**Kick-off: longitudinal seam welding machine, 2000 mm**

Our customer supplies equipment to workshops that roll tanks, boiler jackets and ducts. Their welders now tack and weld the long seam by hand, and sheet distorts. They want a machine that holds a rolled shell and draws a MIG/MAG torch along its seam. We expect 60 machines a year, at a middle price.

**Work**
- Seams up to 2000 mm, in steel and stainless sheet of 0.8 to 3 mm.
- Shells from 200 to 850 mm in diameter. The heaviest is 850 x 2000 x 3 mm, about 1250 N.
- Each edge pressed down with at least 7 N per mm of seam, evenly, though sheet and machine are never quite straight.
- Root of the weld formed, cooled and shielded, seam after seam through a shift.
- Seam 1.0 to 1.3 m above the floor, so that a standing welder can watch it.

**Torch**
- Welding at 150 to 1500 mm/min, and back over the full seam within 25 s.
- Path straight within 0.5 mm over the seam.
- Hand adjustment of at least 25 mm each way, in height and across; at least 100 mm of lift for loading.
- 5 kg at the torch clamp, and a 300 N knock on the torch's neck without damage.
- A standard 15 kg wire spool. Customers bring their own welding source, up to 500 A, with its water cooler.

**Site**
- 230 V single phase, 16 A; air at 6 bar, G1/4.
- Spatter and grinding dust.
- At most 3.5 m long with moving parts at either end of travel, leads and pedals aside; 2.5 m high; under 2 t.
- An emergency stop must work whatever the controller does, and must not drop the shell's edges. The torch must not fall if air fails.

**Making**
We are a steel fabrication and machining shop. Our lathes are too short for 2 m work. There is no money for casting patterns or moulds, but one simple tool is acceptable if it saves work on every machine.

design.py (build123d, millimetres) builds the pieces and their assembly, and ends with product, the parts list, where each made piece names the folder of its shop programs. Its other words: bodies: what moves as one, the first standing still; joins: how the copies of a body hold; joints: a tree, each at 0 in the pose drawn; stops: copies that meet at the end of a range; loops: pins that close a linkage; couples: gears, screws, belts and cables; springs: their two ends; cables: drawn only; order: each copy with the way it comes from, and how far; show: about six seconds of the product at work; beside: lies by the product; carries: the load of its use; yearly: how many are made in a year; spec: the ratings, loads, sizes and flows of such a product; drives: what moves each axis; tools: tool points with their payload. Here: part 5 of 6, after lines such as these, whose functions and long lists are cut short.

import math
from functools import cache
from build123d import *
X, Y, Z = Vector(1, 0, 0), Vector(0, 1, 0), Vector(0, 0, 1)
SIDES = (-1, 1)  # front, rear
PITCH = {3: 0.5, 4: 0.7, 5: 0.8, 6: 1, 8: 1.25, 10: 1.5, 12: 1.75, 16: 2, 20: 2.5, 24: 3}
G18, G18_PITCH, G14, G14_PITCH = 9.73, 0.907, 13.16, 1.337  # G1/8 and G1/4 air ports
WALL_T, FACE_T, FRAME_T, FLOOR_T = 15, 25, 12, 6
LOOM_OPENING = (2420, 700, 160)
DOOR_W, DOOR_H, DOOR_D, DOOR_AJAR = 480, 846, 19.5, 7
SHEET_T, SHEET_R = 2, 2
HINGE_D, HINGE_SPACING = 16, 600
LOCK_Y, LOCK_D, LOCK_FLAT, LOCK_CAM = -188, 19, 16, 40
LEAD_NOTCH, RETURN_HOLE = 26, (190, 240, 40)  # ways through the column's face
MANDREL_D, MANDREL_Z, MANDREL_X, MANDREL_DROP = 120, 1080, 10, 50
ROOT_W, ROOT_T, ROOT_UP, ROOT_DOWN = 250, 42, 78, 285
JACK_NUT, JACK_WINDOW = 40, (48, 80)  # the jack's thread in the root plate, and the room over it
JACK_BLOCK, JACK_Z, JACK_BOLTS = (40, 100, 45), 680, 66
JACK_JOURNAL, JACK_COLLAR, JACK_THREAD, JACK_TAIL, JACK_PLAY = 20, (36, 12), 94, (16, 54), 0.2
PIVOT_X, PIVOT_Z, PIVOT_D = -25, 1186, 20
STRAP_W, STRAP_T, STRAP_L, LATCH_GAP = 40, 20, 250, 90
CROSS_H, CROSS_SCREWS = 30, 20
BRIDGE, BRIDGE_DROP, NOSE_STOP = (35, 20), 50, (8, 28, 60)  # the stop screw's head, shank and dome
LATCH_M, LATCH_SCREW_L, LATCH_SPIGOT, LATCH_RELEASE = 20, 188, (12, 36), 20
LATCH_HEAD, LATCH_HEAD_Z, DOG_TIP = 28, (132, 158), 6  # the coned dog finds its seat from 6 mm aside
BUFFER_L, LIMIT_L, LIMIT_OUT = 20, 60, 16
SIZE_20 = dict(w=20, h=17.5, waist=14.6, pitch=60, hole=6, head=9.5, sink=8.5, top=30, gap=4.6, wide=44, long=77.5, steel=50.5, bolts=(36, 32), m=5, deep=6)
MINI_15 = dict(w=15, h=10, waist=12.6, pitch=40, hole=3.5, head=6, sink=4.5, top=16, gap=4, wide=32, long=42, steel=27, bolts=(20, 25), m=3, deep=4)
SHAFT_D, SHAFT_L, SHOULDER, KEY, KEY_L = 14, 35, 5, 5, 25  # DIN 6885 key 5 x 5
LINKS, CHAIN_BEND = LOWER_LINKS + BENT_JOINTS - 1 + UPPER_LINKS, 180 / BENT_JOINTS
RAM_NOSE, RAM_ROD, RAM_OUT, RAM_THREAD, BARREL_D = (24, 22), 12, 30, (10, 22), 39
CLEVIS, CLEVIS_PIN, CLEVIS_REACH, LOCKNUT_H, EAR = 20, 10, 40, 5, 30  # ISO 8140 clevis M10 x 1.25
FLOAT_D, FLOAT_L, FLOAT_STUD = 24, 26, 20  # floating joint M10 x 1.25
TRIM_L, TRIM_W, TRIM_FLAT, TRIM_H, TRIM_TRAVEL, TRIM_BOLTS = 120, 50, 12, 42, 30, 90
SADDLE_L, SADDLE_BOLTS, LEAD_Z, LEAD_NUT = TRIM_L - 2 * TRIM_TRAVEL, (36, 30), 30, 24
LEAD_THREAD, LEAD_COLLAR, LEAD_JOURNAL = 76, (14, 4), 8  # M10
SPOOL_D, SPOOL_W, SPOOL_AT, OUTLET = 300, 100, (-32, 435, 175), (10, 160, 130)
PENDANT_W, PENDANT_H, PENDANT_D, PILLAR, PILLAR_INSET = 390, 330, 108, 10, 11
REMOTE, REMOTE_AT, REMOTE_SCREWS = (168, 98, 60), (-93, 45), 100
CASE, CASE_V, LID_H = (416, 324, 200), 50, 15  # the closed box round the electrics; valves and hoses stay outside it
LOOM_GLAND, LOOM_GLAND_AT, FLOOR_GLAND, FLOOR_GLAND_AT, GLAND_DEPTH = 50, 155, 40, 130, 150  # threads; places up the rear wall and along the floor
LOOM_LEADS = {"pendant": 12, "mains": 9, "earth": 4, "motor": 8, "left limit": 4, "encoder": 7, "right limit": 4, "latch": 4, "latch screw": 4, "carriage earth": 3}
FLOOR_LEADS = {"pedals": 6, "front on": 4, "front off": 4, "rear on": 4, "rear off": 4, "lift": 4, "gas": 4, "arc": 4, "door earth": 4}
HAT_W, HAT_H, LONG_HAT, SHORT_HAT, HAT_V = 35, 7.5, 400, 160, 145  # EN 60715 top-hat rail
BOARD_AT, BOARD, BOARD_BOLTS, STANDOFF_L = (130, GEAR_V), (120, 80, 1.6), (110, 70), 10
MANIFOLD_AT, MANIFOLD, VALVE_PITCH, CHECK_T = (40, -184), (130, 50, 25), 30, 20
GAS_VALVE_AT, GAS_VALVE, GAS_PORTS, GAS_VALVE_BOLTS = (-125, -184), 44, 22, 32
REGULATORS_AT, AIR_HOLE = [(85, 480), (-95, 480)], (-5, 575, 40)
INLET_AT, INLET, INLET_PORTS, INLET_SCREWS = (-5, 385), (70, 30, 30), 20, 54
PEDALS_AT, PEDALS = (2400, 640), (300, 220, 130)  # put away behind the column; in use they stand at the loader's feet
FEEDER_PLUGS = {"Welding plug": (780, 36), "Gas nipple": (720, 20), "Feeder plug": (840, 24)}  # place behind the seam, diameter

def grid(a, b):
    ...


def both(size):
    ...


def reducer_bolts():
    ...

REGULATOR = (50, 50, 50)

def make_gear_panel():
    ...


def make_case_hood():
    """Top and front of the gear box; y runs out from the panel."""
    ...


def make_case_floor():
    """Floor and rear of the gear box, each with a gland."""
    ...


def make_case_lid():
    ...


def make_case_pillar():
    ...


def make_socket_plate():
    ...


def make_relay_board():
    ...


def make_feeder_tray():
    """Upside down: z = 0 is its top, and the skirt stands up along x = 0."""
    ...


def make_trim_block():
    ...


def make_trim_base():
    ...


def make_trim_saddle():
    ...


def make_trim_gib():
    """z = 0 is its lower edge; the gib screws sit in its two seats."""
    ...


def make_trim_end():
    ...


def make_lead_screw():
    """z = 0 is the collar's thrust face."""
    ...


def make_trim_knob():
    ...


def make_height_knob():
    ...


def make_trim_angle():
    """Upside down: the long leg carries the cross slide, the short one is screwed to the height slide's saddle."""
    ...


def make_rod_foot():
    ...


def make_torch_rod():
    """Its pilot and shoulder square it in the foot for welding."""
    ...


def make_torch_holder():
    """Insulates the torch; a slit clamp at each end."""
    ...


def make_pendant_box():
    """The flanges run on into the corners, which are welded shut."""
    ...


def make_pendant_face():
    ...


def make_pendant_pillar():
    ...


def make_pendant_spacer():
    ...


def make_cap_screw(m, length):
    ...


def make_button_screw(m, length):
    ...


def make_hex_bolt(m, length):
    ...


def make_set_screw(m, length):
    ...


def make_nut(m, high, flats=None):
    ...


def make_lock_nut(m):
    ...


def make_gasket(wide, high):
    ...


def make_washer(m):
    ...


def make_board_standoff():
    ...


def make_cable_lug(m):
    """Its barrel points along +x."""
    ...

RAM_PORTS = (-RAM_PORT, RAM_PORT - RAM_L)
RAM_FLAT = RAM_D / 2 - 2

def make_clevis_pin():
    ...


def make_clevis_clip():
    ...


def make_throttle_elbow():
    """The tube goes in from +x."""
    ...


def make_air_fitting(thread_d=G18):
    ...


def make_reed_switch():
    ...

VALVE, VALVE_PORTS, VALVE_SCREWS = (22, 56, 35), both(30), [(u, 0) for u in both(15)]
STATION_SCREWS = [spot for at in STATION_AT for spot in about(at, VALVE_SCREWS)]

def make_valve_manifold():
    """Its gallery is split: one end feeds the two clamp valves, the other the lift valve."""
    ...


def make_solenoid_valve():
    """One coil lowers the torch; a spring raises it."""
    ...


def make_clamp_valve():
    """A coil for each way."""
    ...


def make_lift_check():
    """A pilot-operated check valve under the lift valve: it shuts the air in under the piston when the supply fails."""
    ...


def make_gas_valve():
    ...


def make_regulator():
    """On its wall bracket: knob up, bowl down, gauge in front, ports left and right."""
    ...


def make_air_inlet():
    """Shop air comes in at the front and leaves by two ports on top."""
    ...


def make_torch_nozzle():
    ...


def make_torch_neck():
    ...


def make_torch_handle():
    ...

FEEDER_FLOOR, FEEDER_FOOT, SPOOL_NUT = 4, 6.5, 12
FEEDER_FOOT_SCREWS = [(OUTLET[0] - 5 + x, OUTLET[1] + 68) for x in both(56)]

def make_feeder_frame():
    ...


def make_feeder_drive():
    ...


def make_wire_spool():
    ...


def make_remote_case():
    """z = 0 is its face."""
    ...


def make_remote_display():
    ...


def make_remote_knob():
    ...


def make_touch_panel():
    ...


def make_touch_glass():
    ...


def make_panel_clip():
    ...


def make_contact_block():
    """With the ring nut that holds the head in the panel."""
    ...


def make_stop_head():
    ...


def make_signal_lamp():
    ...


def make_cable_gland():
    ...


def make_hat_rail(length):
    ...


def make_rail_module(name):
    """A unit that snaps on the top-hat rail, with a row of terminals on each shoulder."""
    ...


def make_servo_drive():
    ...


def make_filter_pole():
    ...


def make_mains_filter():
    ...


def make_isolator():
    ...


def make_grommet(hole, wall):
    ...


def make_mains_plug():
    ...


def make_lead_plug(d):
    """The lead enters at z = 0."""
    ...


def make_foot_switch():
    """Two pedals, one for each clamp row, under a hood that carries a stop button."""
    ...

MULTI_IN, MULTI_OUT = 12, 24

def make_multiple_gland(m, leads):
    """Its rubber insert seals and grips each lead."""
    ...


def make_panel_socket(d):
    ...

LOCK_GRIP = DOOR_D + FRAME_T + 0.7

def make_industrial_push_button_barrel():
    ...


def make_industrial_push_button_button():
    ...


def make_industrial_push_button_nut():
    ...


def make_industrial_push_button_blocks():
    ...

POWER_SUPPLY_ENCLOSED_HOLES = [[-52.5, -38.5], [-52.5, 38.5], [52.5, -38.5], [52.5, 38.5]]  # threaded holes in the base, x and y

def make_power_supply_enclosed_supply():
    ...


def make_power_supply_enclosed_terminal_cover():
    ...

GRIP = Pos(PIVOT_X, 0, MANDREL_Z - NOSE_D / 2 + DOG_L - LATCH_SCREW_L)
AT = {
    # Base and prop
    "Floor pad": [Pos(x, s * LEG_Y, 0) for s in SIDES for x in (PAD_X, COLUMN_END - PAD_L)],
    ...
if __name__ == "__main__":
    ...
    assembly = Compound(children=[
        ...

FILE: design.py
        *[at * make_clevis_pin() for at in AT["Clevis pin"]],  # Clevis pin
        *[at * make_clevis_clip() for at in AT["Clevis clip"]],  # Clevis clip
        *[at * make_throttle_elbow() for at in AT["Throttle elbow"]],  # Throttle elbow
        *[at * make_reed_switch() for at in AT["Reed switch"]],  # Reed switch
        *[at * make_trim_block() for at in AT["Trim block"]],  # Trim block
        *[at * make_cap_screw(6, 20) for at in AT["Trim block screw"]],  # Trim block screw
        *[at * make_trim_base() for at in AT["Trim base"]],  # Trim base
        *[at * make_cap_screw(5, 25) for at in AT["Height base screw"]],  # Height base screw
        *[at * make_cap_screw(5, 20) for at in AT["Cross base screw"]],  # Cross base screw
        *[at * make_trim_saddle() for at in AT["Trim saddle"]],  # Trim saddle
        *[at * make_trim_gib() for at in AT["Trim gib"]],  # Trim gib
        *[at * make_set_screw(4, 16) for at in AT["Gib screw"]],  # Gib screw
        *[at * make_nut(4, 2) for at in AT["Gib nut"]],  # Gib nut
        *[at * make_trim_end() for at in AT["Trim end"]],  # Trim end
        *[at * make_cap_screw(5, 16) for at in AT["Trim end screw"]],  # Trim end screw
        *[at * make_lead_screw() for at in AT["Lead screw"]],  # Lead screw
        *[at * make_height_knob() for at in AT["Height knob"]],  # Height knob
        *[at * make_trim_knob() for at in AT["Trim knob"]],  # Trim knob
        *[at * make_set_screw(5, 8) for at in AT["Knob screw"]],  # Knob screw
        *[at * make_trim_angle() for at in AT["Trim angle"]],  # Trim angle
        *[at * make_cap_screw(5, 20) for at in AT["Angle screw"]],  # Angle screw
        *[at * make_rod_foot() for at in AT["Rod foot"]],  # Rod foot
        *[at * make_cap_screw(5, 20) for at in AT["Rod foot screw"]],  # Rod foot screw
        *[at * make_torch_rod() for at in AT["Torch rod"]],  # Torch rod
        *[at * make_torch_holder() for at in AT["Torch holder"]],  # Torch holder
        *[at * make_washer(5) for at in AT["Holder washer"]],  # Holder washer
        *[at * make_cap_screw(5, 45) for at in AT["Holder screw"]],  # Holder screw
        *[at * make_lock_nut(5) for at in AT["Holder nut"]],  # Holder nut
        *[at * make_torch_nozzle() for at in AT["Torch nozzle"]],  # Torch nozzle
        *[at * make_torch_neck() for at in AT["Torch neck"]],  # Torch neck
        *[at * make_torch_handle() for at in AT["Torch handle"]],  # Torch handle
        *[at * make_feeder_tray() for at in AT["Feeder tray"]],  # Feeder tray
        *[at * make_cap_screw(8, 16) for at in AT["Feeder tray screw"]],  # Feeder tray screw
        *[at * make_feeder_frame() for at in AT["Feeder frame"]],  # Feeder frame
        *[at * make_feeder_drive() for at in AT["Feeder drive"]],  # Feeder drive
        *[at * make_wire_spool() for at in AT["Wire spool"]],  # Wire spool
        *[at * make_nut(50, SPOOL_NUT, 65) for at in AT["Spool nut"]],  # Spool nut
        *[at * make_cap_screw(6, 10) for at in AT["Feeder foot screw"]],  # Feeder foot screw
        *[at * make_cap_screw(6, 10) for at in AT["Feeder screw"]],  # Feeder screw
        *[at * make_pendant_box() for at in AT["Pendant box"]],  # Pendant box
        *[at * make_pendant_spacer() for at in AT["Pendant spacer"]],  # Pendant spacer
        *[at * make_cap_screw(8, 80) for at in AT["Pendant screw"]],  # Pendant screw
        *[at * make_pendant_pillar() for at in AT["Pendant pillar"]],  # Pendant pillar
        *[at * make_button_screw(4, 10) for at in AT["Pillar screw"]],  # Pillar screw
        *[at * make_pendant_face() for at in AT["Pendant face"]],  # Pendant face
        *[at * make_gasket(PENDANT_W, PENDANT_H) for at in AT["Pendant gasket"]],  # Pendant gasket
        *[at * make_button_screw(4, 10) for at in AT["Face screw"]],  # Face screw
        *[at * make_touch_panel() for at in AT["Touch panel"]],  # Touch panel
        *[at * make_touch_glass() for at in AT["Touch glass"]],  # Touch glass
        *[at * make_panel_clip() for at in AT["Panel clip"]],  # Panel clip
        *[at * make_industrial_push_button_barrel() for at in AT["Button bezel"]],  # Button bezel
        *[at * make_industrial_push_button_button() for at in AT["Green cap"]],  # Green cap
        *[at * make_industrial_push_button_button() for at in AT["White cap"]],  # White cap
        *[at * make_industrial_push_button_button() for at in AT["Red cap"]],  # Red cap
        *[at * make_industrial_push_button_nut() for at in AT["Button nut"]],  # Button nut
        *[at * make_industrial_push_button_blocks() for at in AT["Button contacts"]],  # Button contacts
        *[at * make_stop_head() for at in AT["Stop head"]],  # Stop head
        *[at * make_contact_block() for at in AT["Stop contacts"]],  # Stop contacts
        *[at * make_signal_lamp() for at in AT["Signal lamp"]],  # Signal lamp
        *[at * make_nut(22, 6, 27) for at in AT["Lamp nut"]],  # Lamp nut
        *[at * make_cable_gland() for at in AT["Cable gland"]],  # Cable gland
        *[at * make_nut(20, 6, 26) for at in AT["Gland nut"]],  # Gland nut
        *[at * make_hat_rail(SHORT_HAT) for at in AT["Pendant rail"]],  # Pendant rail
        *[at * make_button_screw(4, 10) for at in AT["Pendant rail screw"]],  # Pendant rail screw
        *[at * make_lock_nut(4) for at in AT["Pendant rail nut"]],  # Pendant rail nut
        *[at * make_remote_case() for at in AT["Remote case"]],  # Remote case
        *[at * make_remote_display() for at in AT["Remote display"]],  # Remote display
        *[at * make_remote_knob() for at in AT["Remote knob"]],  # Remote knob
        *[at * make_button_screw(4, 8) for at in AT["Remote screw"]],  # Remote screw
        *[at * make_gear_panel() for at in AT["Gear panel"]],  # Gear panel
        *[at * make_cap_screw(6, 12) for at in AT["Gear panel screw"]],  # Gear panel screw
        *[at * make_case_floor() for at in AT["Case floor"]],  # Case floor
        *[at * make_case_hood() for at in AT["Case hood"]],  # Case hood
        *[at * make_case_pillar() for at in AT["Case pillar"]],  # Case pillar
        *[at * make_button_screw(4, 10) for at in AT["Case pillar screw"]],  # Case pillar screw
        *[at * make_case_lid() for at in AT["Case lid"]],  # Case lid
        *[at * make_gasket(*CASE[:2]) for at in AT["Lid gasket"]],  # Lid gasket
        *[at * make_button_screw(4, 10) for at in AT["Lid screw"]],  # Lid screw
        *[at * make_multiple_gland(LOOM_GLAND, LOOM_LEADS) for at in AT["Loom gland"]],  # Loom gland
        *[at * make_nut(LOOM_GLAND, 7, LOOM_GLAND + 10) for at in AT["Loom gland nut"]],  # Loom gland nut
        *[at * make_multiple_gland(FLOOR_GLAND, FLOOR_LEADS) for at in AT["Floor gland"]],  # Floor gland
        *[at * make_nut(FLOOR_GLAND, 7, FLOOR_GLAND + 10) for at in AT["Floor gland nut"]],  # Floor gland nut
        *[at * make_hat_rail(LONG_HAT) for at in AT["Cabinet rail"]],  # Cabinet rail
        *[at * make_button_screw(4, 6) for at in AT["Hat rail screw"]],  # Hat rail screw
        *[at * make_rail_module("Breaker") for at in AT["Breaker"]],  # Breaker
        *[at * make_rail_module("Contactor") for at in AT["Contactor"]],  # Contactor
        *[at * make_rail_module("Safety relay") for at in AT["Safety relay"]],  # Safety relay
        *[at * make_rail_module("PLC") for at in AT["PLC"]],  # PLC
        *[at * make_rail_module("Terminal row") for at in AT["Terminal row"]],  # Terminal row
        *[at * make_servo_drive() for at in AT["Servo drive"]],  # Servo drive
        *[at * make_mains_filter() for at in AT["Mains filter"]],  # Mains filter
        *[at * make_filter_pole() for at in AT["Filter pole"]],  # Filter pole
        *[at * make_cap_screw(4, 8) for at in AT["Gear screw"]],  # Gear screw
        *[at * make_power_supply_enclosed_supply() for at in AT["Power supply"]],  # Power supply
        *[at * make_power_supply_enclosed_terminal_cover() for at in AT["Supply cover"]],  # Supply cover
        *[at * make_washer(3) for at in AT["Supply washer"]],  # Supply washer
        *[at * make_cap_screw(3, 6) for at in AT["Supply screw"]],  # Supply screw
        *[at * make_board_standoff() for at in AT["Board standoff"]],  # Board standoff
        *[at * make_relay_board() for at in AT["Relay board"]],  # Relay board
        *[at * make_cap_screw(3, 6) for at in AT["Board screw"]],  # Board screw
        *[at * make_valve_manifold() for at in AT["Valve manifold"]],  # Valve manifold
        *[at * make_clamp_valve() for at in AT["Clamp valve"]],  # Clamp valve
        *[at * make_lift_check() for at in AT["Lift check"]],  # Lift check
        *[at * make_solenoid_valve() for at in AT["Solenoid valve"]],  # Solenoid valve
        *[at * make_cap_screw(3, 40) for at in AT["Clamp valve screw"]],  # Clamp valve screw
        *[at * make_cap_screw(3, 60) for at in AT["Lift valve screw"]],  # Lift valve screw
        *[at * make_gas_valve() for at in AT["Gas valve"]],  # Gas valve
        *[at * make_air_fitting() for at in AT["Gas fitting"]],  # Gas fitting
        *[at * make_cap_screw(4, 30) for at in AT["Manifold screw"]],  # Manifold screw
        *[at * make_set_screw(G18, 8) for at in AT["Port plug"]],  # Port plug
        *[at * make_air_fitting() for at in AT["Valve fitting"]],  # Valve fitting
        *[at * make_regulator() for at in AT["Clamp regulator"]],  # Clamp regulator
        *[at * make_regulator() for at in AT["Lift regulator"]],  # Lift regulator
        *[at * make_air_fitting() for at in AT["Regulator fitting"]],  # Regulator fitting
        *[at * make_air_inlet() for at in AT["Air inlet"]],  # Air inlet
        *[at * make_cap_screw(5, 40) for at in AT["Inlet screw"]],  # Inlet screw
        *[at * make_air_fitting() for at in AT["Inlet fitting"]],  # Inlet fitting
        *[at * make_isolator() for at in AT["Isolator"]],  # Isolator
        *[at * make_socket_plate() for at in AT["Socket plate"]],  # Socket plate
        *[at * make_cap_screw(5, 12) for at in AT["Wall screw"]],  # Wall screw
        *[at * make_panel_socket(30) for at in AT["Welding socket"]],  # Welding socket
        *[at * make_nut(30, 8, 36) for at in AT["Welding socket nut"]],  # Welding socket nut
        *[at * make_panel_socket(20) for at in AT["Control socket"]],  # Control socket
        *[at * make_nut(20, 6, 26) for at in AT["Control socket nut"]],  # Control socket nut
        *[at * make_panel_socket(16) for at in AT["Gas union"]],  # Gas union
        *[at * make_nut(16, 6, 22) for at in AT["Gas union nut"]],  # Gas union nut
        *[at * make_panel_socket(16) for at in AT["Water union"]],  # Water union
        *[at * make_nut(16, 6, 22) for at in AT["Water union nut"]],  # Water union nut
        *[at * make_cable_lug(8) for at in AT["Earth lug"]],  # Earth lug
        *[at * make_hex_bolt(8, 16) for at in AT["Earth stud"]],  # Earth stud
        *[at * make_grommet(LOOM_OPENING[2], WALL_T) for at in AT["Loom grommet"]],  # Loom grommet
        *[at * make_grommet(AIR_HOLE[2], WALL_T) for at in AT["Air grommet"]],  # Air grommet
        *[at * make_grommet(RETURN_HOLE[2], FACE_T) for at in AT["Return grommet"]],  # Return grommet
        *[at * make_mains_plug() for at in AT["Mains plug"]],  # Mains plug
        *[at * make_foot_switch() for at in AT["Foot switch"]],  # Foot switch
        *[at * make_stop_head() for at in AT["Foot stop"]],  # Foot stop
        *[at * make_lead_plug(FEEDER_PLUGS["Welding plug"][1]) for at in AT["Welding plug"]],  # Welding plug
        *[at * make_lead_plug(FEEDER_PLUGS["Gas nipple"][1]) for at in AT["Gas nipple"]],  # Gas nipple
        *[at * make_lead_plug(FEEDER_PLUGS["Feeder plug"][1]) for at in AT["Feeder plug"]],  # Feeder plug
    ])


# ---------------------------------------------------------------- the product

STEEL, ALUMINIUM = "mild steel S235", "aluminium 6061-T6"
BLUE, BLACK, CREAM, RED, BLACKENED = "#1c4580 paint", "#1d2022 paint", "#d2cec0 paint", "#b5373a plastic", "blackened steel"
HINGE = "weld-on bullet hinge 16 x 80, 70 kg a pair"
CAM_LOCK = "cam lock 19 x 32, cam 40"
HOSE = "pneumatic clamping hose actuator 70 x 16, 2048 long, 6 bar, closed ends, nipple for 8 mm tube"
TRAVEL_GUIDE = "profile rail and carriage 20, standard, 2700 long, 17.8 kN"
LIFT_GUIDE = "profile rail and carriage miniature 15, standard, 320 long, 4.61 kN"
RUBBER_STOP = "rubber foot with stud 25 x 20, M6 x 18, 26 kg"
LATCH_SENSOR = "inductive proximity sensor M12 x 1, short, 4 mm range, 24 V PNP"
SCREW_SENSOR = "inductive proximity sensor M12 x 1, long, 4 mm range, 24 V PNP"
LIMIT_SENSOR = "inductive proximity sensor M12 x 1, 8 mm range, 24 V PNP"
SENSOR_NUT = "thin lock nut M12 x 1"
SERVO = "AC servo gear motor 230 V 200 W, 0.64 N m, 3000 rpm, 17 bit encoder, planetary reducer 25:1 rated 40 N m, 64 at most"
CHAIN = "drag chain 46 x 74 inside, pitch 75, least radius 95"
CYLINDER = "round air cylinder 32 x 150, cushioned, with two 24 V reed sensors, 480 N at 6 bar"
TORCH = "straight MIG machine torch 500 A"
WIRE_FEEDER = "MIG wire feeder, four rolls, 24 V 80 W, with a 15 kg spool"
HMI = "touch panel 7 inch, 24 V 8 W"
BUTTON = "industrial push button 22 mm, momentary, flush, 1 NO"
EMERGENCY_STOP = "emergency stop button 22 mm, 42 mm head, twist release, 2 NC"
LAMP = "signal lamp 22 mm, LED, 24 V, red"
GLAND = "cable gland M20 x 1.5, cable 7 to 13 mm, nylon"
REMOTE_UNIT = "welding remote control, current and voltage, 24 V 2 W"
VALVE_BANK = "three solenoid valves 5/2, G1/8, 24 V 3 W, two bistable and one on a pilot check plate, on a manifold with two supplies"
MAINS_FILTER = "mains filter 230 V 6 A, moulded case, shrouded 6.3 mm blade terminals"
POWER_SUPPLY = "enclosed power supply 24 V 108 W, 4.5 A, 129 x 97 x 30"
FITTING = "push-in pneumatic fitting G1/8, 8 mm tube, straight, 10 bar"
WELDING_SOCKET = "insulated welding panel connector 70-95, 500 A"
CONTROL_SOCKET = "circular panel connector 20 mm, 7 pins, 10 A"
UNION = "bulkhead union for 8 mm gas hose"
WATER_UNION = "bulkhead union for 8 mm water hose"
FOAM_STRIP = "self-adhesive foam sealing strip 5 x 3"
LOOM_ENTRY = "multiple cable gland M50 x 1.5, ten leads, IP65"
FLOOR_ENTRY = "multiple cable gland M40 x 1.5, nine leads, IP65"
FOOT_SWITCH = "hooded twin foot switch 24 V, 1 NO a pedal, with an emergency stop button, 2 NC"


def thread(male, d, start, way, length, pitch=None):
    return {"male": male, "d": d, "pitch": pitch or PITCH[d], "from": list(start), "to": list(Vector(start) + way * length)}


def air_port(start, way):
    return thread(False, G18, start, way, 8, G18_PITCH)


def block_threads(size):
    return [thread(False, size["m"], (x, y, size["top"]), -Z, size["deep"]) for x, y in grid(*size["bolts"])]


BARREL_THREAD, RING_THREAD = thread(True, 22, (0, 0, 0), -Z, 18, 1.5), thread(False, 22, (0, 0, -SHEET_T), -Z, 17, 1.5)

# Where two made pieces screw together
THREADS = {
    "root_plate": [thread(False, 24, (0, -ROOT_DOWN, JACK_BLOCK[0] / 2), Y, JACK_NUT)],
    "jack_screw": [thread(True, 24, (0, 0, JACK_COLLAR[1]), Z, JACK_THREAD)],
    "latch_crosspiece": [thread(False, LATCH_M, (0, 0, -CROSS_H / 2), Z, CROSS_H)],
    "latch_screw": [thread(True, LATCH_M, (0, 0, 0), Z, LATCH_HEAD_Z[0])],
    "trim_saddle": [thread(False, 10, (0, 0, LEAD_Z), X, LEAD_NUT)],
    "lead_screw": [thread(True, 10, (0, 0, -LEAD_COLLAR[1]), -Z, LEAD_THREAD)],
}


def made(folder, material=STEEL, finish=BLUE, **more):
    return {"folder": folder, "material": material, "finish": finish, **more, **({"threads": THREADS[folder]} if folder in THREADS else {})}


def unit(name, material, finish, grams, *threads, **more):
    return {"bought": name, "material": material, "finish": finish, "grams": grams, **more, **({"threads": list(threads)} if threads else {})}


PIECES = {
    # Base and prop
    "Floor pad": made("floor_pad"),
    "Leg": made("leg"),
    "Nose cap": made("nose_cap"),
    "Tube cap": made("tube_cap"),
    "Leg liner": made("leg_liner"),
    "Cross tube": made("cross_tube"),
    "Prop pad": made("prop_pad"),
    "Prop flange": made("prop_flange"),
    "Prop foot": made("prop_foot"),
    "Prop head": made("prop_head"),
    "Prop upright": made("prop_upright"),
    "Prop screw": {"bought": "ISO4762 M10x22"},
    # Column
    "Column floor": made("column_floor"),
    "Column face": made("column_face"),
    "Column front": made("column_front"),
    "Column back": made("column_back"),
    "Column rib": made("column_rib"),
    "Door frame": made("door_frame"),
    "Root guide": made("root_guide"),
    "Door": made("door", "steel DC01", "#b4b3ae paint", inside=BLACK),
    "Door earth stud": {"bought": "STUD M5x12"},
    "Door earth lug": unit("earth ring terminal M5", "copper", "tin", 4),
    "Door earth nut": {"bought": "ISO7040 M5"},
    "Hinge pin half": unit(HINGE, STEEL, BLUE, 74.1),
    "Hinge ring": unit(HINGE, "brass", "brass", 1.75),
    "Hinge socket half": unit(HINGE, STEEL, BLUE, 45.3),
    "Lock barrel": unit(CAM_LOCK, "zinc", "chrome", 30, thread(True, LOCK_D, (0, 0, 0), -Z, 30, 1)),
    "Lock plug": unit(CAM_LOCK, "zinc", "chrome", 24, thread(False, 4, (0, 0, -LOCK_GRIP - 1.8), Z, 9.8)),
    "Lock cam": unit(CAM_LOCK, "steel", "zinc steel", 10),
    "Cam screw": {"bought": "ISO7380 M4x8"},
    "Lock nut": unit(CAM_LOCK, "steel", "zinc steel", 3, thread(False, LOCK_D, (0, 0, 0), Z, 3, 1)),
    # Table
    "Table tube": made("table_tube"),
    "Table bed": made("table_bed"),
    "Table slope": made("table_slope"),
    "Throat plate": made("throat_plate"),
    "Side bar": made("side_bar"),
    "Hose keeper": made("hose_keeper"),
    "Seam gauge": made("seam_gauge", "stainless steel 304", "stainless steel"),
    "Latch end plate": made("latch_end_plate"),
    "Column end plate": made("column_end_plate"),
    "Eye boss": made("eye_boss"),
    "Lifting eye": unit("eye bolt DIN580 M20, 1200 kg, steel C15E, zinc-plated", "forged steel C15E", "zinc steel", 419, thread(True, 20, (0, 0, 0), -Z, 30)),
    # Finger rows
    "Front carrier": made("front_carrier", STEEL, "steel"),
    "Rear carrier": made("rear_carrier", STEEL, "steel"),
    "Heel rail": made("heel_rail", ALUMINIUM, "aluminium"),
    "Heel rail screw": {"bought": "ISO4762 M6x20"},
    "Row pin": {"bought": "ISO2338 4x28"},
    "Finger": made("finger", ALUMINIUM, "aluminium"),
    "Finger tip": made("finger_tip", "copper", "copper"),
    "Tip screw": {"bought": "ISO7380 M5x16"},
    "Return spring": made("return_spring", "spring steel", "blackened steel"),
    "Clamp hose": unit(HOSE, "rubber NBR", "black rubber", 950),
    "Hose sole": unit(HOSE, "rubber NBR", "black rubber", 120),
    "Hose nipple": unit(HOSE, "brass", "brass", 18),
    "Hose clamp": made("hose_clamp", STEEL, "zinc steel"),
    "Hose screw": {"bought": "ISO7380 M5x30"},
    "Carrier washer": {"bought": "ISO7089 M8"},
    "Carrier screw": {"bought": "ISO4762 M8x25"},
    "Gap screw": {"bought": "ISO4026 M8x40"},
    "Gap nut": {"bought": "ISO4035 M8"},
    # Mandrel and jack
    "Mandrel": made("mandrel", "steel C45", BLACK),
    "Mandrel nose": made("mandrel_nose", "steel C45", BLACK),
    "Root plate": made("root_plate", "structural steel S355", BLACK),
    "Backing bar": made("backing_bar", "copper", "copper"),
    "Cooling pipe": made("cooling_pipe", "copper", "copper"),
    "Pipe coupling": unit("compression coupling for water, 6 mm pipe to 8 mm hose, 10 bar", "brass", "brass", 16),
    "Purge fitting": unit("push-in fitting M10 x 1, 8 mm tube, straight, 10 bar", "brass", "nickel", 14, thread(True, 10, (0, 0, 0), -Z, 6, 1)),
    "Bar screw": {"bought": "ISO4762 M6x16"},
    "Root washer": {"bought": "ISO7089 M24"},
    "Root bolt": {"bought": "ISO4017 M24x70"},
    "Guide screw": {"bought": "ISO4762 M12x45"},
    "Pitch screw": {"bought": "ISO4026 M10x30"},
    "Return lug": unit("tubular cable lug 95 mm2, M12, 500 A", "copper", "tin", 60),
    "Return bolt": {"bought": "ISO4017 M12x20"},
    "Jack block": made("jack_block", STEEL, BLACKENED),
    "Jack block screw": {"bought": "ISO4762 M12x45"},
    "Jack bearing": unit("needle thrust bearing AXK 2035 with two AS races, 20 x 35 x 4, 13 kN", "bearing steel", "ground steel", 16),
    "Jack screw": made("jack_screw", "steel C45", BLACKENED),
    "Jack washer": {"bought": "ISO7089 M16"},
    "Jack hexagon": made("jack_hexagon", "steel C45", BLACKENED),
    "Jack pin": {"bought": "ISO2338 6x22"},
    # Latch
    "Latch block": made("latch_block", STEEL, "zinc steel"),
    "Latch stop": made("latch_stop", STEEL, "zinc steel"),
    "Latch block screw": {"bought": "ISO4762 M10x50"},
    "Latch strap": made("latch_strap", STEEL, "zinc steel"),
    "Rear latch strap": made("rear_latch_strap", STEEL, "zinc steel"),
    "Latch crosspiece": made("latch_crosspiece", "alloy steel 42CrMo4", "zinc steel"),
    "Latch bridge": made("latch_bridge", STEEL, "zinc steel"),
    "Nose stop": unit("stop screw M12 x 28 with a hardened, domed hexagon head", "steel C45", BLACKENED, 40, thread(True, 12, (0, 0, NOSE_STOP[0]), Z, NOSE_STOP[1])),
    "Nose stop nut": {"bought": "ISO4035 M12"},
    "Strap screw": {"bought": "ISO4762 M8x25"},
    "Latch pin": made("latch_pin", "alloy steel 42CrMo4", BLACKENED),
    "Pivot screw": {"bought": "ISO4026 M6x8"},
    "Latch lining": unit("friction washer 40 x 20.2 x 2, moulded brake lining, friction 0.35", "phenolic", "#4a4238 plastic", 4),
    "Latch spring": unit("disc spring 31.5 x 16.3 x 1.75, series A, 2.45 free, pressed to 2.1, 2650 N", "spring steel 51CrV4", BLACKENED, 7.8),
    "Pivot nut": unit("flanged lock nut DIN 6926 M16", "steel", "zinc steel", 48, thread(False, 16, (0, 0, 0), Z, 19)),
    "Latch screw": made("latch_screw", "steel C45", BLACKENED),
    "Latch grip": made("latch_grip", "steel C45", BLACKENED),
    "Grip pin": {"bought": "ISO2338 4x28"},
    "Latch switch": unit(LATCH_SENSOR, "brass", "nickel", 15, thread(True, 12, (0, 0, 0), -Z, 26, 1)),
    "Latch switch nut": unit(SENSOR_NUT, "brass", "nickel", 3, thread(False, 12, (0, 0, 0), Z, 2.5, 1)),
    "Screw switch": unit(SCREW_SENSOR, "brass", "nickel", 30, thread(True, 12, (0, 0, 0), -Z, LIMIT_L, 1)),
    "Screw switch nut": unit(SENSOR_NUT, "brass", "nickel", 3, thread(False, 12, (0, 0, 0), Z, 2.5, 1)),
    # Posts and guide beam
    "Post pad": made("post_pad"),
    "Post lug": made("post_lug"),
    "Push screw": {"bought": "ISO4017 M12x50"},
    "Post foot": made("post_foot", STEEL, BLACKENED),
    "Post arm": made("post_arm", STEEL, BLACKENED),
    "Post": made("post", STEEL, BLACKENED),
    "Post cap": made("post_cap", STEEL, BLACKENED),
    "Foot washer": {"bought": "ISO7089 M16"},
    "Foot screw": {"bought": "ISO4762 M16x40"},
    "Beam flange": made("beam_flange"),
    "Flange screw": {"bought": "ISO4762 M12x35"},
    "Guide beam": made("guide_beam"),
    "Rail seat": made("rail_seat"),
    "Rack seat": made("rack_seat"),
    "Seam cam": made("seam_cam"),
    "Chain tray": made("chain_tray"),
    "Cable trough": made("cable_trough"),
    "Travel rail": unit(TRAVEL_GUIDE, "bearing steel", "ground steel", 5970),
    "Rail screw": {"bought": "ISO4762 M5x16"},
    "Rack": unit("gear rack module 2, 20 x 20, 400 teeth, drilled", "steel C45", "steel", 6900),
    "Rack screw": {"bought": "ISO4762 M6x20"},
    "Stop block": made("stop_block", STEEL, BLACKENED),
    "Stop screw": {"bought": "ISO4762 M6x35"},
    "Buffer": unit(RUBBER_STOP, "rubber", "#8f8f7c plastic", 9),
    "Buffer stud": unit(RUBBER_STOP, "zinc steel", "zinc steel", 9.86, thread(True, 6, (0, 0, 0), Z, 18)),
    "Limit switch": unit(LIMIT_SENSOR, "brass", "nickel", 30, thread(True, 12, (0, 0, 0), -Z, LIMIT_L, 1)),
    "Limit switch nut": unit(SENSOR_NUT, "brass", "nickel", 3, thread(False, 12, (0, 0, 0), Z, 2.5, 1)),
    # Carriage and its drive
    "Travel block": unit(TRAVEL_GUIDE, "bearing steel", "ground steel", 300, *block_threads(SIZE_20)),
    "Carriage plate": made("carriage_plate", ALUMINIUM, "aluminium"),
    "Block screw": {"bought": "ISO4762 M5x20"},
    "Striker": made("striker", STEEL, BLACKENED),
    "Striker screw": {"bought": "ISO4762 M8x25"},
    "Hard stop screw": {"bought": "ISO4026 M6x30"},
    "Hard stop nut": {"bought": "ISO4035 M6"},
    "Mesh shim": made("mesh_shim", "stainless steel 304", "stainless steel"),
    "Motor plate": made("motor_plate", STEEL, BLACK),
    "Motor plate screw": {"bought": "ISO4762 M6x25"},
    "Motor plate pin": {"bought": "ISO2338 5x30"},
    "Seam switch": unit(LIMIT_SENSOR, "brass", "nickel", 30, thread(True, 12, (0, 0, 0), -Z, LIMIT_L, 1)),
    "Seam switch nut": unit(SENSOR_NUT, "brass", "nickel", 3, thread(False, 12, (0, 0, 0), Z, 2.5, 1)),
    "Chain mast": made("chain_mast", STEEL, BLACK),
    "Chain shelf": made("chain_shelf", STEEL, BLACK),
    "Reducer": unit(SERVO, "steel", "steel", 1000, *[thread(False, 5, (x, y, 0), Z, 10) for x, y in reducer_bolts()]),
    "Reducer shaft": unit(SERVO, "steel C45", "steel", 80, thread(False, 5, (0, 0, -SHAFT_L), Z, 12.5)),
    "Servo motor": unit(SERVO, "aluminium", BLACK, 850),
    "Servo encoder": unit(SERVO, "PA6", "black plastic", 90),
    "Reducer screw": {"bought": "ISO7380 M5x20"},
    "Shaft key": unit("parallel key DIN 6885 A 5 x 5 x 25", "steel C45", "steel", 5),
    "Pinion": made("pinion", "alloy steel 42CrMo4", BLACKENED),
    "Pinion cap": made("pinion_cap", STEEL, BLACKENED),
    "Pinion screw": {"bought": "ISO7380 M5x12"},
    "Pinion guard": made("pinion_guard", "steel DC01", BLACK),
    "Fixed anchor": unit(CHAIN, "PA6", "black plastic", 60),
    "Chain link": unit(CHAIN, "PA6", "black plastic", 85),
    "Chain bar": unit(CHAIN, "PA6", RED, 3, flexible=True),
    "Moving anchor": unit(CHAIN, "PA6", "black plastic", 70),
    "Cable clamp": unit(CHAIN, "TPE", "black rubber", 12),
    "Fixed anchor screw": {"bought": "ISO7380 M5x16"},
    "Fixed anchor nut": {"bought": "ISO7040 M5"},
    "Moving anchor screw": {"bought": "ISO7380 M5x16"},
    # Air lift
    "Side plate": made("side_plate", STEEL, BLACK),
    "Side plate screw": {"bought": "ISO4762 M8x30"},
    "Lift slide": made("lift_slide", ALUMINIUM, "aluminium"),
    "Lift rail": unit(LIFT_GUIDE, "bearing steel", "ground steel", 340),
    "Lift rail screw": {"bought": "ISO4762 M3x12"},
    "Lift block": unit(LIFT_GUIDE, "bearing steel", "ground steel", 59, *block_threads(MINI_15)),
    "Lift block screw": {"bought": "ISO4762 M3x12"},
    "Cylinder plate": made("cylinder_plate", STEEL, BLACK),
    "Cylinder plate screw": {"bought": "ISO4762 M6x25"},
    "Lift cylinder": unit(CYLINDER, "stainless steel", "stainless steel", 520, thread(True, RAM_NOSE[0], (0, 0, 0), Z, RAM_NOSE[1], 2), *[air_port((RAM_FLAT, 0, z), -X) for z in RAM_PORTS]),
    "Lift rod": unit(CYLINDER, "stainless steel", "chrome", 300, thread(True, RAM_THREAD[0], (0, 0, RAM_OUT), Z, RAM_THREAD[1], 1.25)),
    "Cylinder nut": unit("cylinder mounting nut M24 x 2", "steel", "zinc steel", 28, thread(False, RAM_NOSE[0], (0, 0, 0), Z, 8, 2)),
    "Rod nut": {"bought": "ISO4035 M10x1.25"},
    "Floating joint": unit("floating joint M10 x 1.25, 0.5 mm and 5 degrees, 2.5 kN", "steel", "zinc steel", 70, thread(False, 10, (0, 0, 0), Z, RAM_THREAD[1] - LOCKNUT_H + 1, 1.25),
                           thread(True, 10, (0, 0, FLOAT_L), Z, FLOAT_STUD, 1.25)),
    "Clevis": unit("rod clevis ISO 8140 M10 x 1.25", "steel", "zinc steel", 75, thread(False, 10, (0, 0, CLEVIS_REACH), -Z, CLEVIS_REACH - CLEVIS, 1.25)),
    "Clevis pin": unit("grooved clevis pin 10 x 24", "steel", "zinc steel", 18),
    "Clevis clip": {"bought": "DIN6799 8"},
    "Throttle elbow": unit("one-way flow control elbow G1/8, 8 mm tube", "brass", "nickel", 22, thread(True, G18, (0, 0, 0), -Z, 6, G18_PITCH)),
    "Reed switch": unit(CYLINDER, "PA6", "grey plastic", 12),
    # Trim slides and torch
    "Trim block": made("trim_block", ALUMINIUM, "aluminium"),
    "Trim block screw": {"bought": "ISO4762 M6x20"},
    "Trim base": made("trim_base", "steel C45", BLACKENED),
    "Height base screw": {"bought": "ISO4762 M5x25"},
    "Cross base screw": {"bought": "ISO4762 M5x20"},
    "Trim saddle": made("trim_saddle", "cast iron", BLACKENED),
    "Trim gib": made("trim_gib", "brass C360", "brass"),
    "Gib screw": {"bought": "ISO4026 M4x16"},
    "Gib nut": {"bought": "ISO4035 M4"},
    "Trim end": made("trim_end", "brass C360", "nickel"),
    "Trim end screw": {"bought": "ISO4762 M5x16"},
    "Lead screw": made("lead_screw", "steel C45", BLACKENED),
    "Height knob": made("height_knob", ALUMINIUM, "#3a3b3d paint"),
    "Trim knob": made("trim_knob", ALUMINIUM, "#3a3b3d paint"),
    "Knob screw": {"bought": "ISO4026 M5x8"},
    "Trim angle": made("trim_angle", "structural steel S355", "zinc steel"),
    "Angle screw": {"bought": "ISO4762 M5x20"},
    "Rod foot": made("rod_foot", STEEL, BLACKENED),
    "Rod foot screw": {"bought": "ISO4762 M5x20"},
    "Torch rod": made("torch_rod", "structural steel S355", BLACKENED),
    "Torch holder": made("torch_holder", "phenolic laminate", "black plastic"),
    "Holder washer": {"bought": "ISO7089 M5"},
    "Holder screw": {"bought": "ISO4762 M5x45"},
    "Holder nut": {"bought": "ISO7040 M5"},
    "Torch nozzle": unit(TORCH, "copper", "copper", 110),
    "Torch neck": unit(TORCH, "brass", "brass", 240),
    "Torch handle": unit(TORCH, "PA6", "black plastic", 650),
    # Wire feeder
    "Feeder tray": made("feeder_tray", STEEL, BLACK),
    "Feeder tray screw": {"bought": "ISO4762 M8x16"},
    "Feeder frame": unit(WIRE_FEEDER, "steel", "#8d8b7c paint", 4500, thread(True, 50, Vector(SPOOL_AT) + X * SPOOL_W, X, SPOOL_NUT, 3),
                         *[thread(False, 6, (x, y, 0), Z, FEEDER_FLOOR) for x, y in FEEDER_FOOT_SCREWS]),
    "Feeder drive": unit(WIRE_FEEDER, "aluminium", "black plastic", 5500),
    "Wire spool": unit(WIRE_FEEDER, "steel", "#5c3228 plastic", 15700),
    "Spool nut": unit(WIRE_FEEDER, "PA6", "black plastic", 22, thread(False, 50, (0, 0, 0), Z, SPOOL_NUT, 3)),
    "Feeder foot screw": {"bought": "ISO4762 M6x10"},
    "Feeder screw": {"bought": "ISO4762 M6x10"},
    # Pendant and remote
    "Pendant box": made("pendant_box", "steel DC01", CREAM),
    "Pendant spacer": made("pendant_spacer", ALUMINIUM, "aluminium"),
    "Pendant screw": {"bought": "ISO4762 M8x80"},
    "Pendant pillar": made("pendant_pillar", "brass C360", "brass"),
    "Pillar screw": {"bought": "ISO7380 M4x10"},
    "Pendant face": made("pendant_face", "steel DC01", CREAM),
    "Pendant gasket": unit(FOAM_STRIP, "foam EPDM", "black rubber", 3),
    "Face screw": {"bought": "ISO7380 M4x10"},
    "Touch panel": unit(HMI, "ABS", "#a9a79c plastic", 480),
    "Touch glass": unit(HMI, "PET", "#74756e plastic", 40),
    "Panel clip": unit(HMI, "PA6", "black plastic", 3),
    "Button bezel": unit(BUTTON, "pa66", "#c4c4bf plastic", 12, thread(True, 22, (0, 0, -1), -Z, 13, 1.5)),
    "Green cap": unit(BUTTON, "pc", "#2f8f5f plastic", 2.5),
    "White cap": unit(BUTTON, "pc", "#b9aca6 plastic", 2.5),
    "Red cap": unit(BUTTON, "pc", RED, 2.5),
    "Button nut": unit(BUTTON, "pa66", "grey plastic", 3, thread(False, 22, (0, 0, -SHEET_T), -Z, 5, 1.5)),
    "Button contacts": unit(BUTTON, "pa66", "grey plastic", 19),
    "Stop head": unit(EMERGENCY_STOP, "PA6", RED, 28, BARREL_THREAD),
    "Stop contacts": unit(EMERGENCY_STOP, "PA6", "grey plastic", 32, RING_THREAD),
    "Signal lamp": unit(LAMP, "PC", RED, 18, BARREL_THREAD),
    "Lamp nut": unit(LAMP, "PA6", "black plastic", 2, thread(False, 22, (0, 0, 0), Z, 6, 1.5)),
    "Cable gland": unit(GLAND, "PA6", "black plastic", 10, thread(True, 20, (0, 0, 0), -Z, 10, 1.5)),
    "Gland nut": unit(GLAND, "PA6", "black plastic", 2, thread(False, 20, (0, 0, 0), Z, 6, 1.5)),
    "Pendant rail": unit("top-hat rail EN 60715 35 x 7.5, 160 long", "steel", "zinc steel", 55),
    "Pendant rail screw": {"bought": "ISO7380 M4x10"},
    "Pendant rail nut": {"bought": "ISO10511 M4"},
    "Remote case": unit(REMOTE_UNIT, "steel", "#8d8b7c paint", 650, *[thread(False, 4, (x, -REMOTE[1] / 2, -REMOTE[2] / 2), Y, 8) for x in both(REMOTE_SCREWS)]),
    "Remote display": unit(REMOTE_UNIT, "PC", "#2a1c20 plastic", 8),
    "Remote knob": unit(REMOTE_UNIT, "ABS", "black plastic", 12),
    "Remote screw": {"bought": "ISO7380 M4x8"},
    # Electrics and air in and behind the column
    "Gear panel": made("gear_panel", STEEL, "zinc steel"),
    "Gear panel screw": {"bought": "ISO4762 M6x12"},
    "Case floor": made("case_floor", "steel DC01", "zinc steel"),
    "Case hood": made("case_hood", "steel DC01", "zinc steel"),
    "Case pillar": made("case_pillar", "brass C360", "brass"),
    "Case pillar screw": {"bought": "ISO7380 M4x10"},
    "Case lid": made("case_lid", "steel DC01", "zinc steel"),
    "Lid gasket": unit(FOAM_STRIP, "foam EPDM", "black rubber", 3),
    "Lid screw": {"bought": "ISO7380 M4x10"},
    "Loom gland": unit(LOOM_ENTRY, "PA6", "black plastic", 75, thread(True, LOOM_GLAND, (0, 0, 0), -Z, MULTI_IN, 1.5)),
    "Loom gland nut": unit(LOOM_ENTRY, "PA6", "black plastic", 9, thread(False, LOOM_GLAND, (0, 0, 0), Z, 7, 1.5)),
    "Floor gland": unit(FLOOR_ENTRY, "PA6", "black plastic", 55, thread(True, FLOOR_GLAND, (0, 0, 0), -Z, MULTI_IN, 1.5)),
    "Floor gland nut": unit(FLOOR_ENTRY, "PA6", "black plastic", 7, thread(False, FLOOR_GLAND, (0, 0, 0), Z, 7, 1.5)),
    "Cabinet rail": unit("top-hat rail EN 60715 35 x 7.5, 400 long", "steel", "zinc steel", 135),
    "Hat rail screw": {"bought": "ISO7380 M4x6"},
    "Breaker": unit("miniature circuit breaker 2-pole C6, 230 V 6 A", "PA6", "white plastic", 220),
    "Contactor": unit("contactor 9 A 230 V, coil 24 V DC", "PA6", "grey plastic", 480),
    "Safety relay": unit("safety relay 24 V 2 W, two channels, monitored reset, 3 NO contacts 6 A", "PA6", "yellow plastic", 260),
    "PLC": unit("PLC 24 V 8 W, 24 inputs, 16 transistor outputs, pulse output, RS-485", "ABS", "dark grey plastic", 550),
    "Terminal row": unit("terminal blocks 2.5 mm2, two tiers, row of 20", "PA6", "grey plastic", 260),
    "Servo drive": unit("servo driver 230 V 200 W, 1.6 A, 5 A peak", "PC-ABS", "dark grey plastic", 900),
    "Mains filter": unit(MAINS_FILTER, "PA6", "grey plastic", 140),
    "Filter pole": unit(MAINS_FILTER, "brass", "tin", 4),
    "Gear screw": {"bought": "ISO4762 M4x8"},
    "Power supply": unit(POWER_SUPPLY, "aluminium", "aluminium", 340, *[thread(False, 3, (u, v, 0), Z, 2) for u, v in POWER_SUPPLY_ENCLOSED_HOLES]),
    "Supply cover": unit(POWER_SUPPLY, "pc", "clear", 2),
    "Supply washer": {"bought": "ISO7089 M3"},
    "Supply screw": {"bought": "ISO4762 M3x6"},
    "Board standoff": unit("hexagon standoff M3 x 10, male and female", "brass", "brass", 2, thread(True, 3, (0, 0, 0), -Z, 6), thread(False, 3, (0, 0, STANDOFF_L), -Z, 6)),
    "Relay board": made("relay_board", "FR4", "green plastic"),
    "Board screw": {"bought": "ISO4762 M3x6"},
    "Valve manifold": unit(VALVE_BANK, "aluminium", "aluminium", 330, *[air_port((s * MANIFOLD[0] / 2, 0, MANIFOLD[2] / 2), X * -s) for s in SIDES],
                           *[thread(False, 3, (u, v, MANIFOLD[2]), -Z, 8) for u, v in STATION_SCREWS]),
    "Clamp valve": unit(VALVE_BANK, "aluminium", "grey plastic", 280, *[air_port((0, y, VALVE[2]), -Z) for y in VALVE_PORTS]),
    "Lift check": unit(VALVE_BANK, "aluminium", "aluminium", 60),
    "Solenoid valve": unit(VALVE_BANK, "aluminium", "grey plastic", 200, *[air_port((0, y, VALVE[2]), -Z) for y in VALVE_PORTS]),
    "Clamp valve screw": {"bought": "ISO4762 M3x40"},
    "Lift valve screw": {"bought": "ISO4762 M3x60"},
    "Gas valve": unit("solenoid valve 2/2 for shielding gas, G1/8, 24 V 3 W", "brass", "brass", 190, *[air_port((0, v, MANIFOLD[2]), -Z) for v in both(GAS_PORTS)]),
    "Gas fitting": unit(FITTING, "brass", "nickel", 14, thread(True, G18, (0, 0, 0), -Z, 6, G18_PITCH)),
    "Manifold screw": {"bought": "ISO4762 M4x30"},
    "Port plug": unit("blanking screw G1/8", "brass", "brass", 4, thread(True, G18, (0, 0, 0), -Z, 8, G18_PITCH)),

    "Valve fitting": unit(FITTING, "brass", "nickel", 14, thread(True, G18, (0, 0, 0), -Z, 6, G18_PITCH)),
    "Clamp regulator": unit("air filter regulator with gauge and shut-off, G1/8, 0.1 to 3 bar", "aluminium", "grey paint", 420, *[air_port((s * REGULATOR[0] / 2, 0, REGULATOR[2] / 2), X * -s) for s in SIDES]),
    "Lift regulator": unit("air filter regulator with gauge and shut-off, G1/8, 0.5 to 8 bar", "aluminium", "grey paint", 420, *[air_port((s * REGULATOR[0] / 2, 0, REGULATOR[2] / 2), X * -s) for s in SIDES]),
    "Regulator fitting": unit(FITTING, "brass", "nickel", 14, thread(True, G18, (0, 0, 0), -Z, 6, G18_PITCH)),
    "Air inlet": unit("air distributor block, G1/4 in, two G1/8 out, 10 bar", "aluminium", "aluminium", 140, thread(False, G14, (0, 0, INLET[2]), -Z, 11, G14_PITCH),
                      *[air_port((u, INLET[1] / 2, INLET[2] / 2), -Y) for u in both(INLET_PORTS)]),
    "Inlet screw": {"bought": "ISO4762 M5x40"},
    "Inlet fitting": unit(FITTING, "brass", "nickel", 14, thread(True, G18, (0, 0, 0), -Z, 6, G18_PITCH)),
    "Isolator": unit("enclosed main switch 230 V 16 A, 2-pole, lockable, with mains inlet gland", "PC", "yellow plastic", 280),
    "Socket plate": made("socket_plate", STEEL, "zinc steel"),
    "Wall screw": {"bought": "ISO4762 M5x12"},
    "Welding socket": unit(WELDING_SOCKET, "brass", "black plastic", 150, thread(True, 30, (0, 0, 0), -Z, 16, 1.5)),
    "Welding socket nut": unit(WELDING_SOCKET, "PA6", "black plastic", 5, thread(False, 30, (0, 0, 0), Z, 8, 1.5)),
    "Control socket": unit(CONTROL_SOCKET, "zinc", "nickel", 30, thread(True, 20, (0, 0, 0), -Z, 16, 1.5)),
    "Control socket nut": unit(CONTROL_SOCKET, "brass", "nickel", 8, thread(False, 20, (0, 0, 0), Z, 6, 1.5)),
    "Gas union": unit(UNION, "brass", "brass", 45, thread(True, 16, (0, 0, 0), -Z, 16, 1.5)),
    "Gas union nut": unit(UNION, "brass", "brass", 8, thread(False, 16, (0, 0, 0), Z, 6, 1.5)),
    "Water union": unit(WATER_UNION, "brass", "brass", 45, thread(True, 16, (0, 0, 0), -Z, 16, 1.5)),
    "Water union nut": unit(WATER_UNION, "brass", "brass", 8, thread(False, 16, (0, 0, 0), Z, 6, 1.5)),
    "Earth lug": unit("earth ring terminal M8", "copper", "tin", 12),
    "Earth stud": {"bought": "ISO4017 M8x16"},
    "Loom grommet": unit("rubber edge grommet for a 160 hole in a 15 wall", "rubber EPDM", "black rubber", 70),
    "Air grommet": unit("rubber edge grommet for a 40 hole in a 15 wall", "rubber EPDM", "black rubber", 16),
    "Return grommet": unit("rubber edge grommet for a 40 hole in a 25 wall", "rubber EPDM", "black rubber", 21),
    "Mains plug": unit("mains plug IEC 60309, 230 V 16 A, 2 poles and earth", "PA6", "black plastic", 420),
    "Foot switch": unit(FOOT_SWITCH, "aluminium", "#d9a514 paint", 2400, thread(False, 22, (0, 20 - PEDALS[1] / 2, PEDALS[2]), -Z, 18, 1.5)),
    "Foot stop": unit(FOOT_SWITCH, "PA6", RED, 28, BARREL_THREAD),
    "Welding plug": unit("welding cable plug 70-95, 500 A", "brass", "black rubber", 210),
    "Gas nipple": unit("quick coupling nipple for 10 mm gas hose", "brass", "brass", 60),
    "Feeder plug": unit("circular cable plug 20 mm, 6 pins, 10 A", "zinc", "nickel", 55),
}


def each(*pieces):
    return [f"{piece}-{k + 1}" for piece in pieces for k in range(len(AT[piece]))]


def half(k, *pieces):
    """The copies in the first (0) or second (1) of two like assemblies."""
    return [copy for piece in pieces for n in [len(AT[piece]) // 2] for copy in each(piece)[k * n:(k + 1) * n]]


def place_of(copy):
    piece, _, number = copy.rpartition("-")
    return AT[piece][int(number) - 1]


def point(place, *at):
    return (place * Pos(*at)).position


def axis(place):
    return place.z_axis.direction


ROWS = ("front fingers", "rear fingers")
CLAMPS = ("front clamp", "rear clamp")
LINK_BODIES = [f"link {k + 1}" for k in range(LINKS)]
TRIM_FIXED, TRIM_MOVING, TRIM_TURNING = ("Trim base", "Trim end", "Trim end screw"), ("Trim saddle", "Trim gib", "Gib screw", "Gib nut"), ("Lead screw", "Knob screw")
KNOBS = ("Height knob", "Trim knob")

BODIES = {
    "frame": [],
    "carriage": each(
        "Travel block", "Carriage plate", "Block screw", "Striker", "Striker screw", "Hard stop screw", "Hard stop nut", "Mesh shim",
        "Motor plate", "Motor plate screw", "Motor plate pin", "Seam switch", "Seam switch nut", "Chain mast", "Chain shelf", "Pinion guard",
        "Reducer", "Servo motor", "Servo encoder", "Reducer screw", "Moving anchor", "Moving anchor screw", "Side plate", "Side plate screw", "Lift block",
        "Lift block screw", "Cylinder plate", "Cylinder plate screw", "Lift cylinder", "Cylinder nut", "Throttle elbow", "Reed switch", "Feeder tray",
        "Feeder tray screw", "Feeder frame", "Feeder drive", "Wire spool", "Spool nut", "Feeder foot screw", "Feeder screw",
        "Pendant rail screw", "Pendant rail nut", "Pendant box", "Pendant spacer", "Pendant screw", "Pendant pillar",
        "Pillar screw", "Pendant face", "Pendant gasket", "Face screw", "Touch panel", "Touch glass", "Panel clip", "Button bezel", "Green cap", "White cap", "Red cap",
        "Button nut", "Button contacts", "Stop head", "Stop contacts", "Signal lamp", "Lamp nut", "Cable gland", "Gland nut", "Pendant rail", "Remote case",
        "Remote display", "Remote knob", "Remote screw") + half(1, "Terminal row", "Cable clamp"),
    "pinion": each("Reducer shaft", "Shaft key", "Pinion", "Pinion cap", "Pinion screw"),
    "lift slide": each("Lift slide", "Lift rail", "Lift rail screw", "Lift rod", "Rod nut", "Floating joint", "Clevis", "Clevis pin", "Clevis clip", "Trim block",
                       "Trim block screw", "Height base screw") + half(0, *TRIM_FIXED),
    "height screw": half(0, *TRIM_TURNING) + each(KNOBS[0]),
    "height saddle": half(0, *TRIM_MOVING) + each("Trim angle", "Angle screw", "Cross base screw") + half(1, *TRIM_FIXED),
    "cross screw": half(1, *TRIM_TURNING) + each(KNOBS[1]),
    "torch": half(1, *TRIM_MOVING) + each("Rod foot", "Rod foot screw", "Torch rod", "Torch holder", "Holder washer", "Holder screw", "Holder nut", "Torch nozzle",
                                          "Torch neck", "Torch handle"),
    # Nothing ties one finger to the next: each rocks by itself under the hose. A row moves as one body
    **{name: half(k, "Finger", "Finger tip", "Tip screw", "Hose sole") for k, name in enumerate(ROWS)},
    "mandrel": each("Mandrel", "Mandrel nose", "Root plate", "Backing bar", "Cooling pipe", "Pipe coupling", "Purge fitting", "Bar screw", "Pitch screw",
                    "Return lug", "Return bolt"),
    "jack screw": each("Jack screw", "Jack washer", "Jack hexagon", "Jack pin"),
    "latch": each("Latch strap", "Rear latch strap", "Latch crosspiece", "Latch bridge", "Nose stop", "Nose stop nut", "Strap screw", "Latch pin", "Latch lining",
                  "Latch spring", "Pivot nut", "Pivot screw", "Screw switch", "Screw switch nut"),
    "latch handle": each("Latch screw", "Latch grip", "Grip pin"),
    "door": each("Door", "Hinge socket half", "Lock barrel", "Lock nut", "Door earth stud", "Door earth lug", "Door earth nut"),
    "lock cam": each("Lock plug", "Lock cam", "Cam screw"),
    **{body: [f"Chain link-{k + 1}", *each("Chain bar")[2 * k:2 * k + 2]] for k, body in enumerate(LINK_BODIES)},
}


def joined(how, these, those):
    """Pairs two lists of copies in order; the shorter list's copies each take an equal share."""
    count = max(len(these), len(those))
    return [[these[k * len(these) // count], those[k * len(those) // count], how] for k in range(count)]


# All welds are MAG: butt welds at the mitres, fillets elsewhere, with a throat of 8 round the mandrel's nose. At its root both bevels of the plate are filled,
# and a fillet with 10 mm legs runs unbroken round the front: 20 mm of throat, and a stress range of 40 MPa at 2.8 bar
WELDS = [
    ("Leg", "Floor pad"), ("Leg", "Nose cap"), ("Leg", "Leg liner"), ("Leg", "Column floor"), ("Leg", "Column face"), ("Leg", "Door frame"),
    ("Column face", "Column front"), ("Column face", "Column back"), ("Column face", "Column rib"), ("Column face", "Root guide"),
    ("Column front", "Column rib"), ("Column back", "Column rib"), ("Door frame", "Column front"), ("Door frame", "Column back"),
    ("Door frame", "Hinge pin half"), ("Door", "Hinge socket half"), ("Table tube", "Table bed"), ("Table tube", "Table slope"),
    ("Table bed", "Table slope"), ("Table tube", "Side bar"), ("Table bed", "Hose keeper"), ("Table bed", "Throat plate"), ("Table bed", "Column face"),
    ("Table tube", "Latch end plate"), ("Table bed", "Latch end plate"), ("Table tube", "Column end plate"), ("Post pad", "Post lug"),
    ("Prop upright", "Prop foot"), ("Prop upright", "Prop head"), ("Post foot", "Post arm"), ("Post arm", "Post"), ("Post", "Post cap"),
    ("Guide beam", "Beam flange"), ("Guide beam", "Rail seat"), ("Guide beam", "Rack seat"), ("Guide beam", "Chain tray"), ("Guide beam", "Cable trough"),
    ("Mandrel", "Mandrel nose"), ("Mandrel", "Root plate"), ("Chain mast", "Motor plate"), ("Pinion guard", "Motor plate"), ("Chain mast", "Chain shelf"), ("Rod foot", "Torch rod"),
    ("Guide beam", "Seam cam"), ("Gear panel", "Case floor"), ("Gear panel", "Case hood"), ("Case floor", "Case hood"),
]
JOINS = [
    *[join for a, b in WELDS for join in joined("weld", each(a), each(b))],
    *[join for tube in each("Cross tube") for join in joined("weld", each("Leg"), [tube])],
    *joined("weld", each("Leg"), half(0, "Tube cap")),
    *joined("weld", each("Guide beam"), half(1, "Tube cap")),
    *joined("weld", each("Leg"), each("Column front", "Column back")),
    *joined("weld", each("Table tube"), each("Column front", "Column back")),
    *joined("weld", each("Latch end plate", "Column end plate"), each("Eye boss")),
    *joined("weld", ["Table tube-2"], each("Post pad")),
    *joined("weld", ["Leg-2", "Table tube-2"], each("Prop pad")),
    *joined("weld", each("Prop foot", "Prop head"), each("Prop flange")),
    *joined("press", each("Row pin"), each("Heel rail")),
    *joined("press", each("Grip pin"), each("Latch grip", "Latch screw")),
    *joined("press", each("Jack pin"), each("Jack hexagon", "Jack screw")),
    *joined("press", each("Motor plate pin"), each("Motor plate")),
    *joined("solder", each("Cooling pipe"), each("Backing bar")),
    *joined("crimp", each("Pipe coupling"), each("Cooling pipe")),  # by their olives
    *joined("glue", each("Pendant gasket", "Lid gasket"), each("Pendant face", "Case lid")),
    *joined("rests", each("Seam gauge"), each("Throat plate")),
    *joined("clamp", each("Torch holder"), each("Torch rod", "Torch neck")),
    *joined("snap", each("Panel clip"), each("Touch panel")),
    *joined("rests", each("Hose sole"), each("Finger")),  # the sole is the hose's own outer ply
    ["Door earth stud-1", "Door-1", "press"],
    ["Touch glass-1", "Touch panel-1", "glue"],  # as sold
    *joined("snap", [*each("Breaker", "Contactor", "Safety relay", "PLC"), "Terminal row-1"], each("Cabinet rail")),
    ["Terminal row-2", "Pendant rail-1", "snap"],
]


def joint(name, kind, parent, child, at, way, span=None, **more):
    return {"name": name, "type": kind, "on": parent, "moves": child, "at": list(at), "axis": list(way), **({"range": list(span)} if span else {}), **more}


TRIM_TURN = 360 * TRIM_TRAVEL / PITCH[10]
JACK_TURN = 360 * MANDREL_DROP / PITCH[24]
UNSCREWED, RUN_DOWN = (-360 * down / PITCH[LATCH_M] for down in (LATCH_RELEASE, GRIP.position.Z + LATCH_HEAD_Z[0] - PIVOT_Z + STRAP_L - CROSS_H))
DOOR_HEEL = (DOOR_D - HINGE_D / 2 - SHEET_R - SHEET_T, -HINGE_D / 2 - SHEET_R - SHEET_T)  # the fold beside the hinge, which meets the column
DOOR_OPEN = math.degrees(math.acos((SHEET_R + SHEET_T - HINGE_D / 2) / math.hypot(*DOOR_HEEL)) - math.atan2(DOOR_HEEL[1], DOOR_HEEL[0])) - DOOR_AJAR
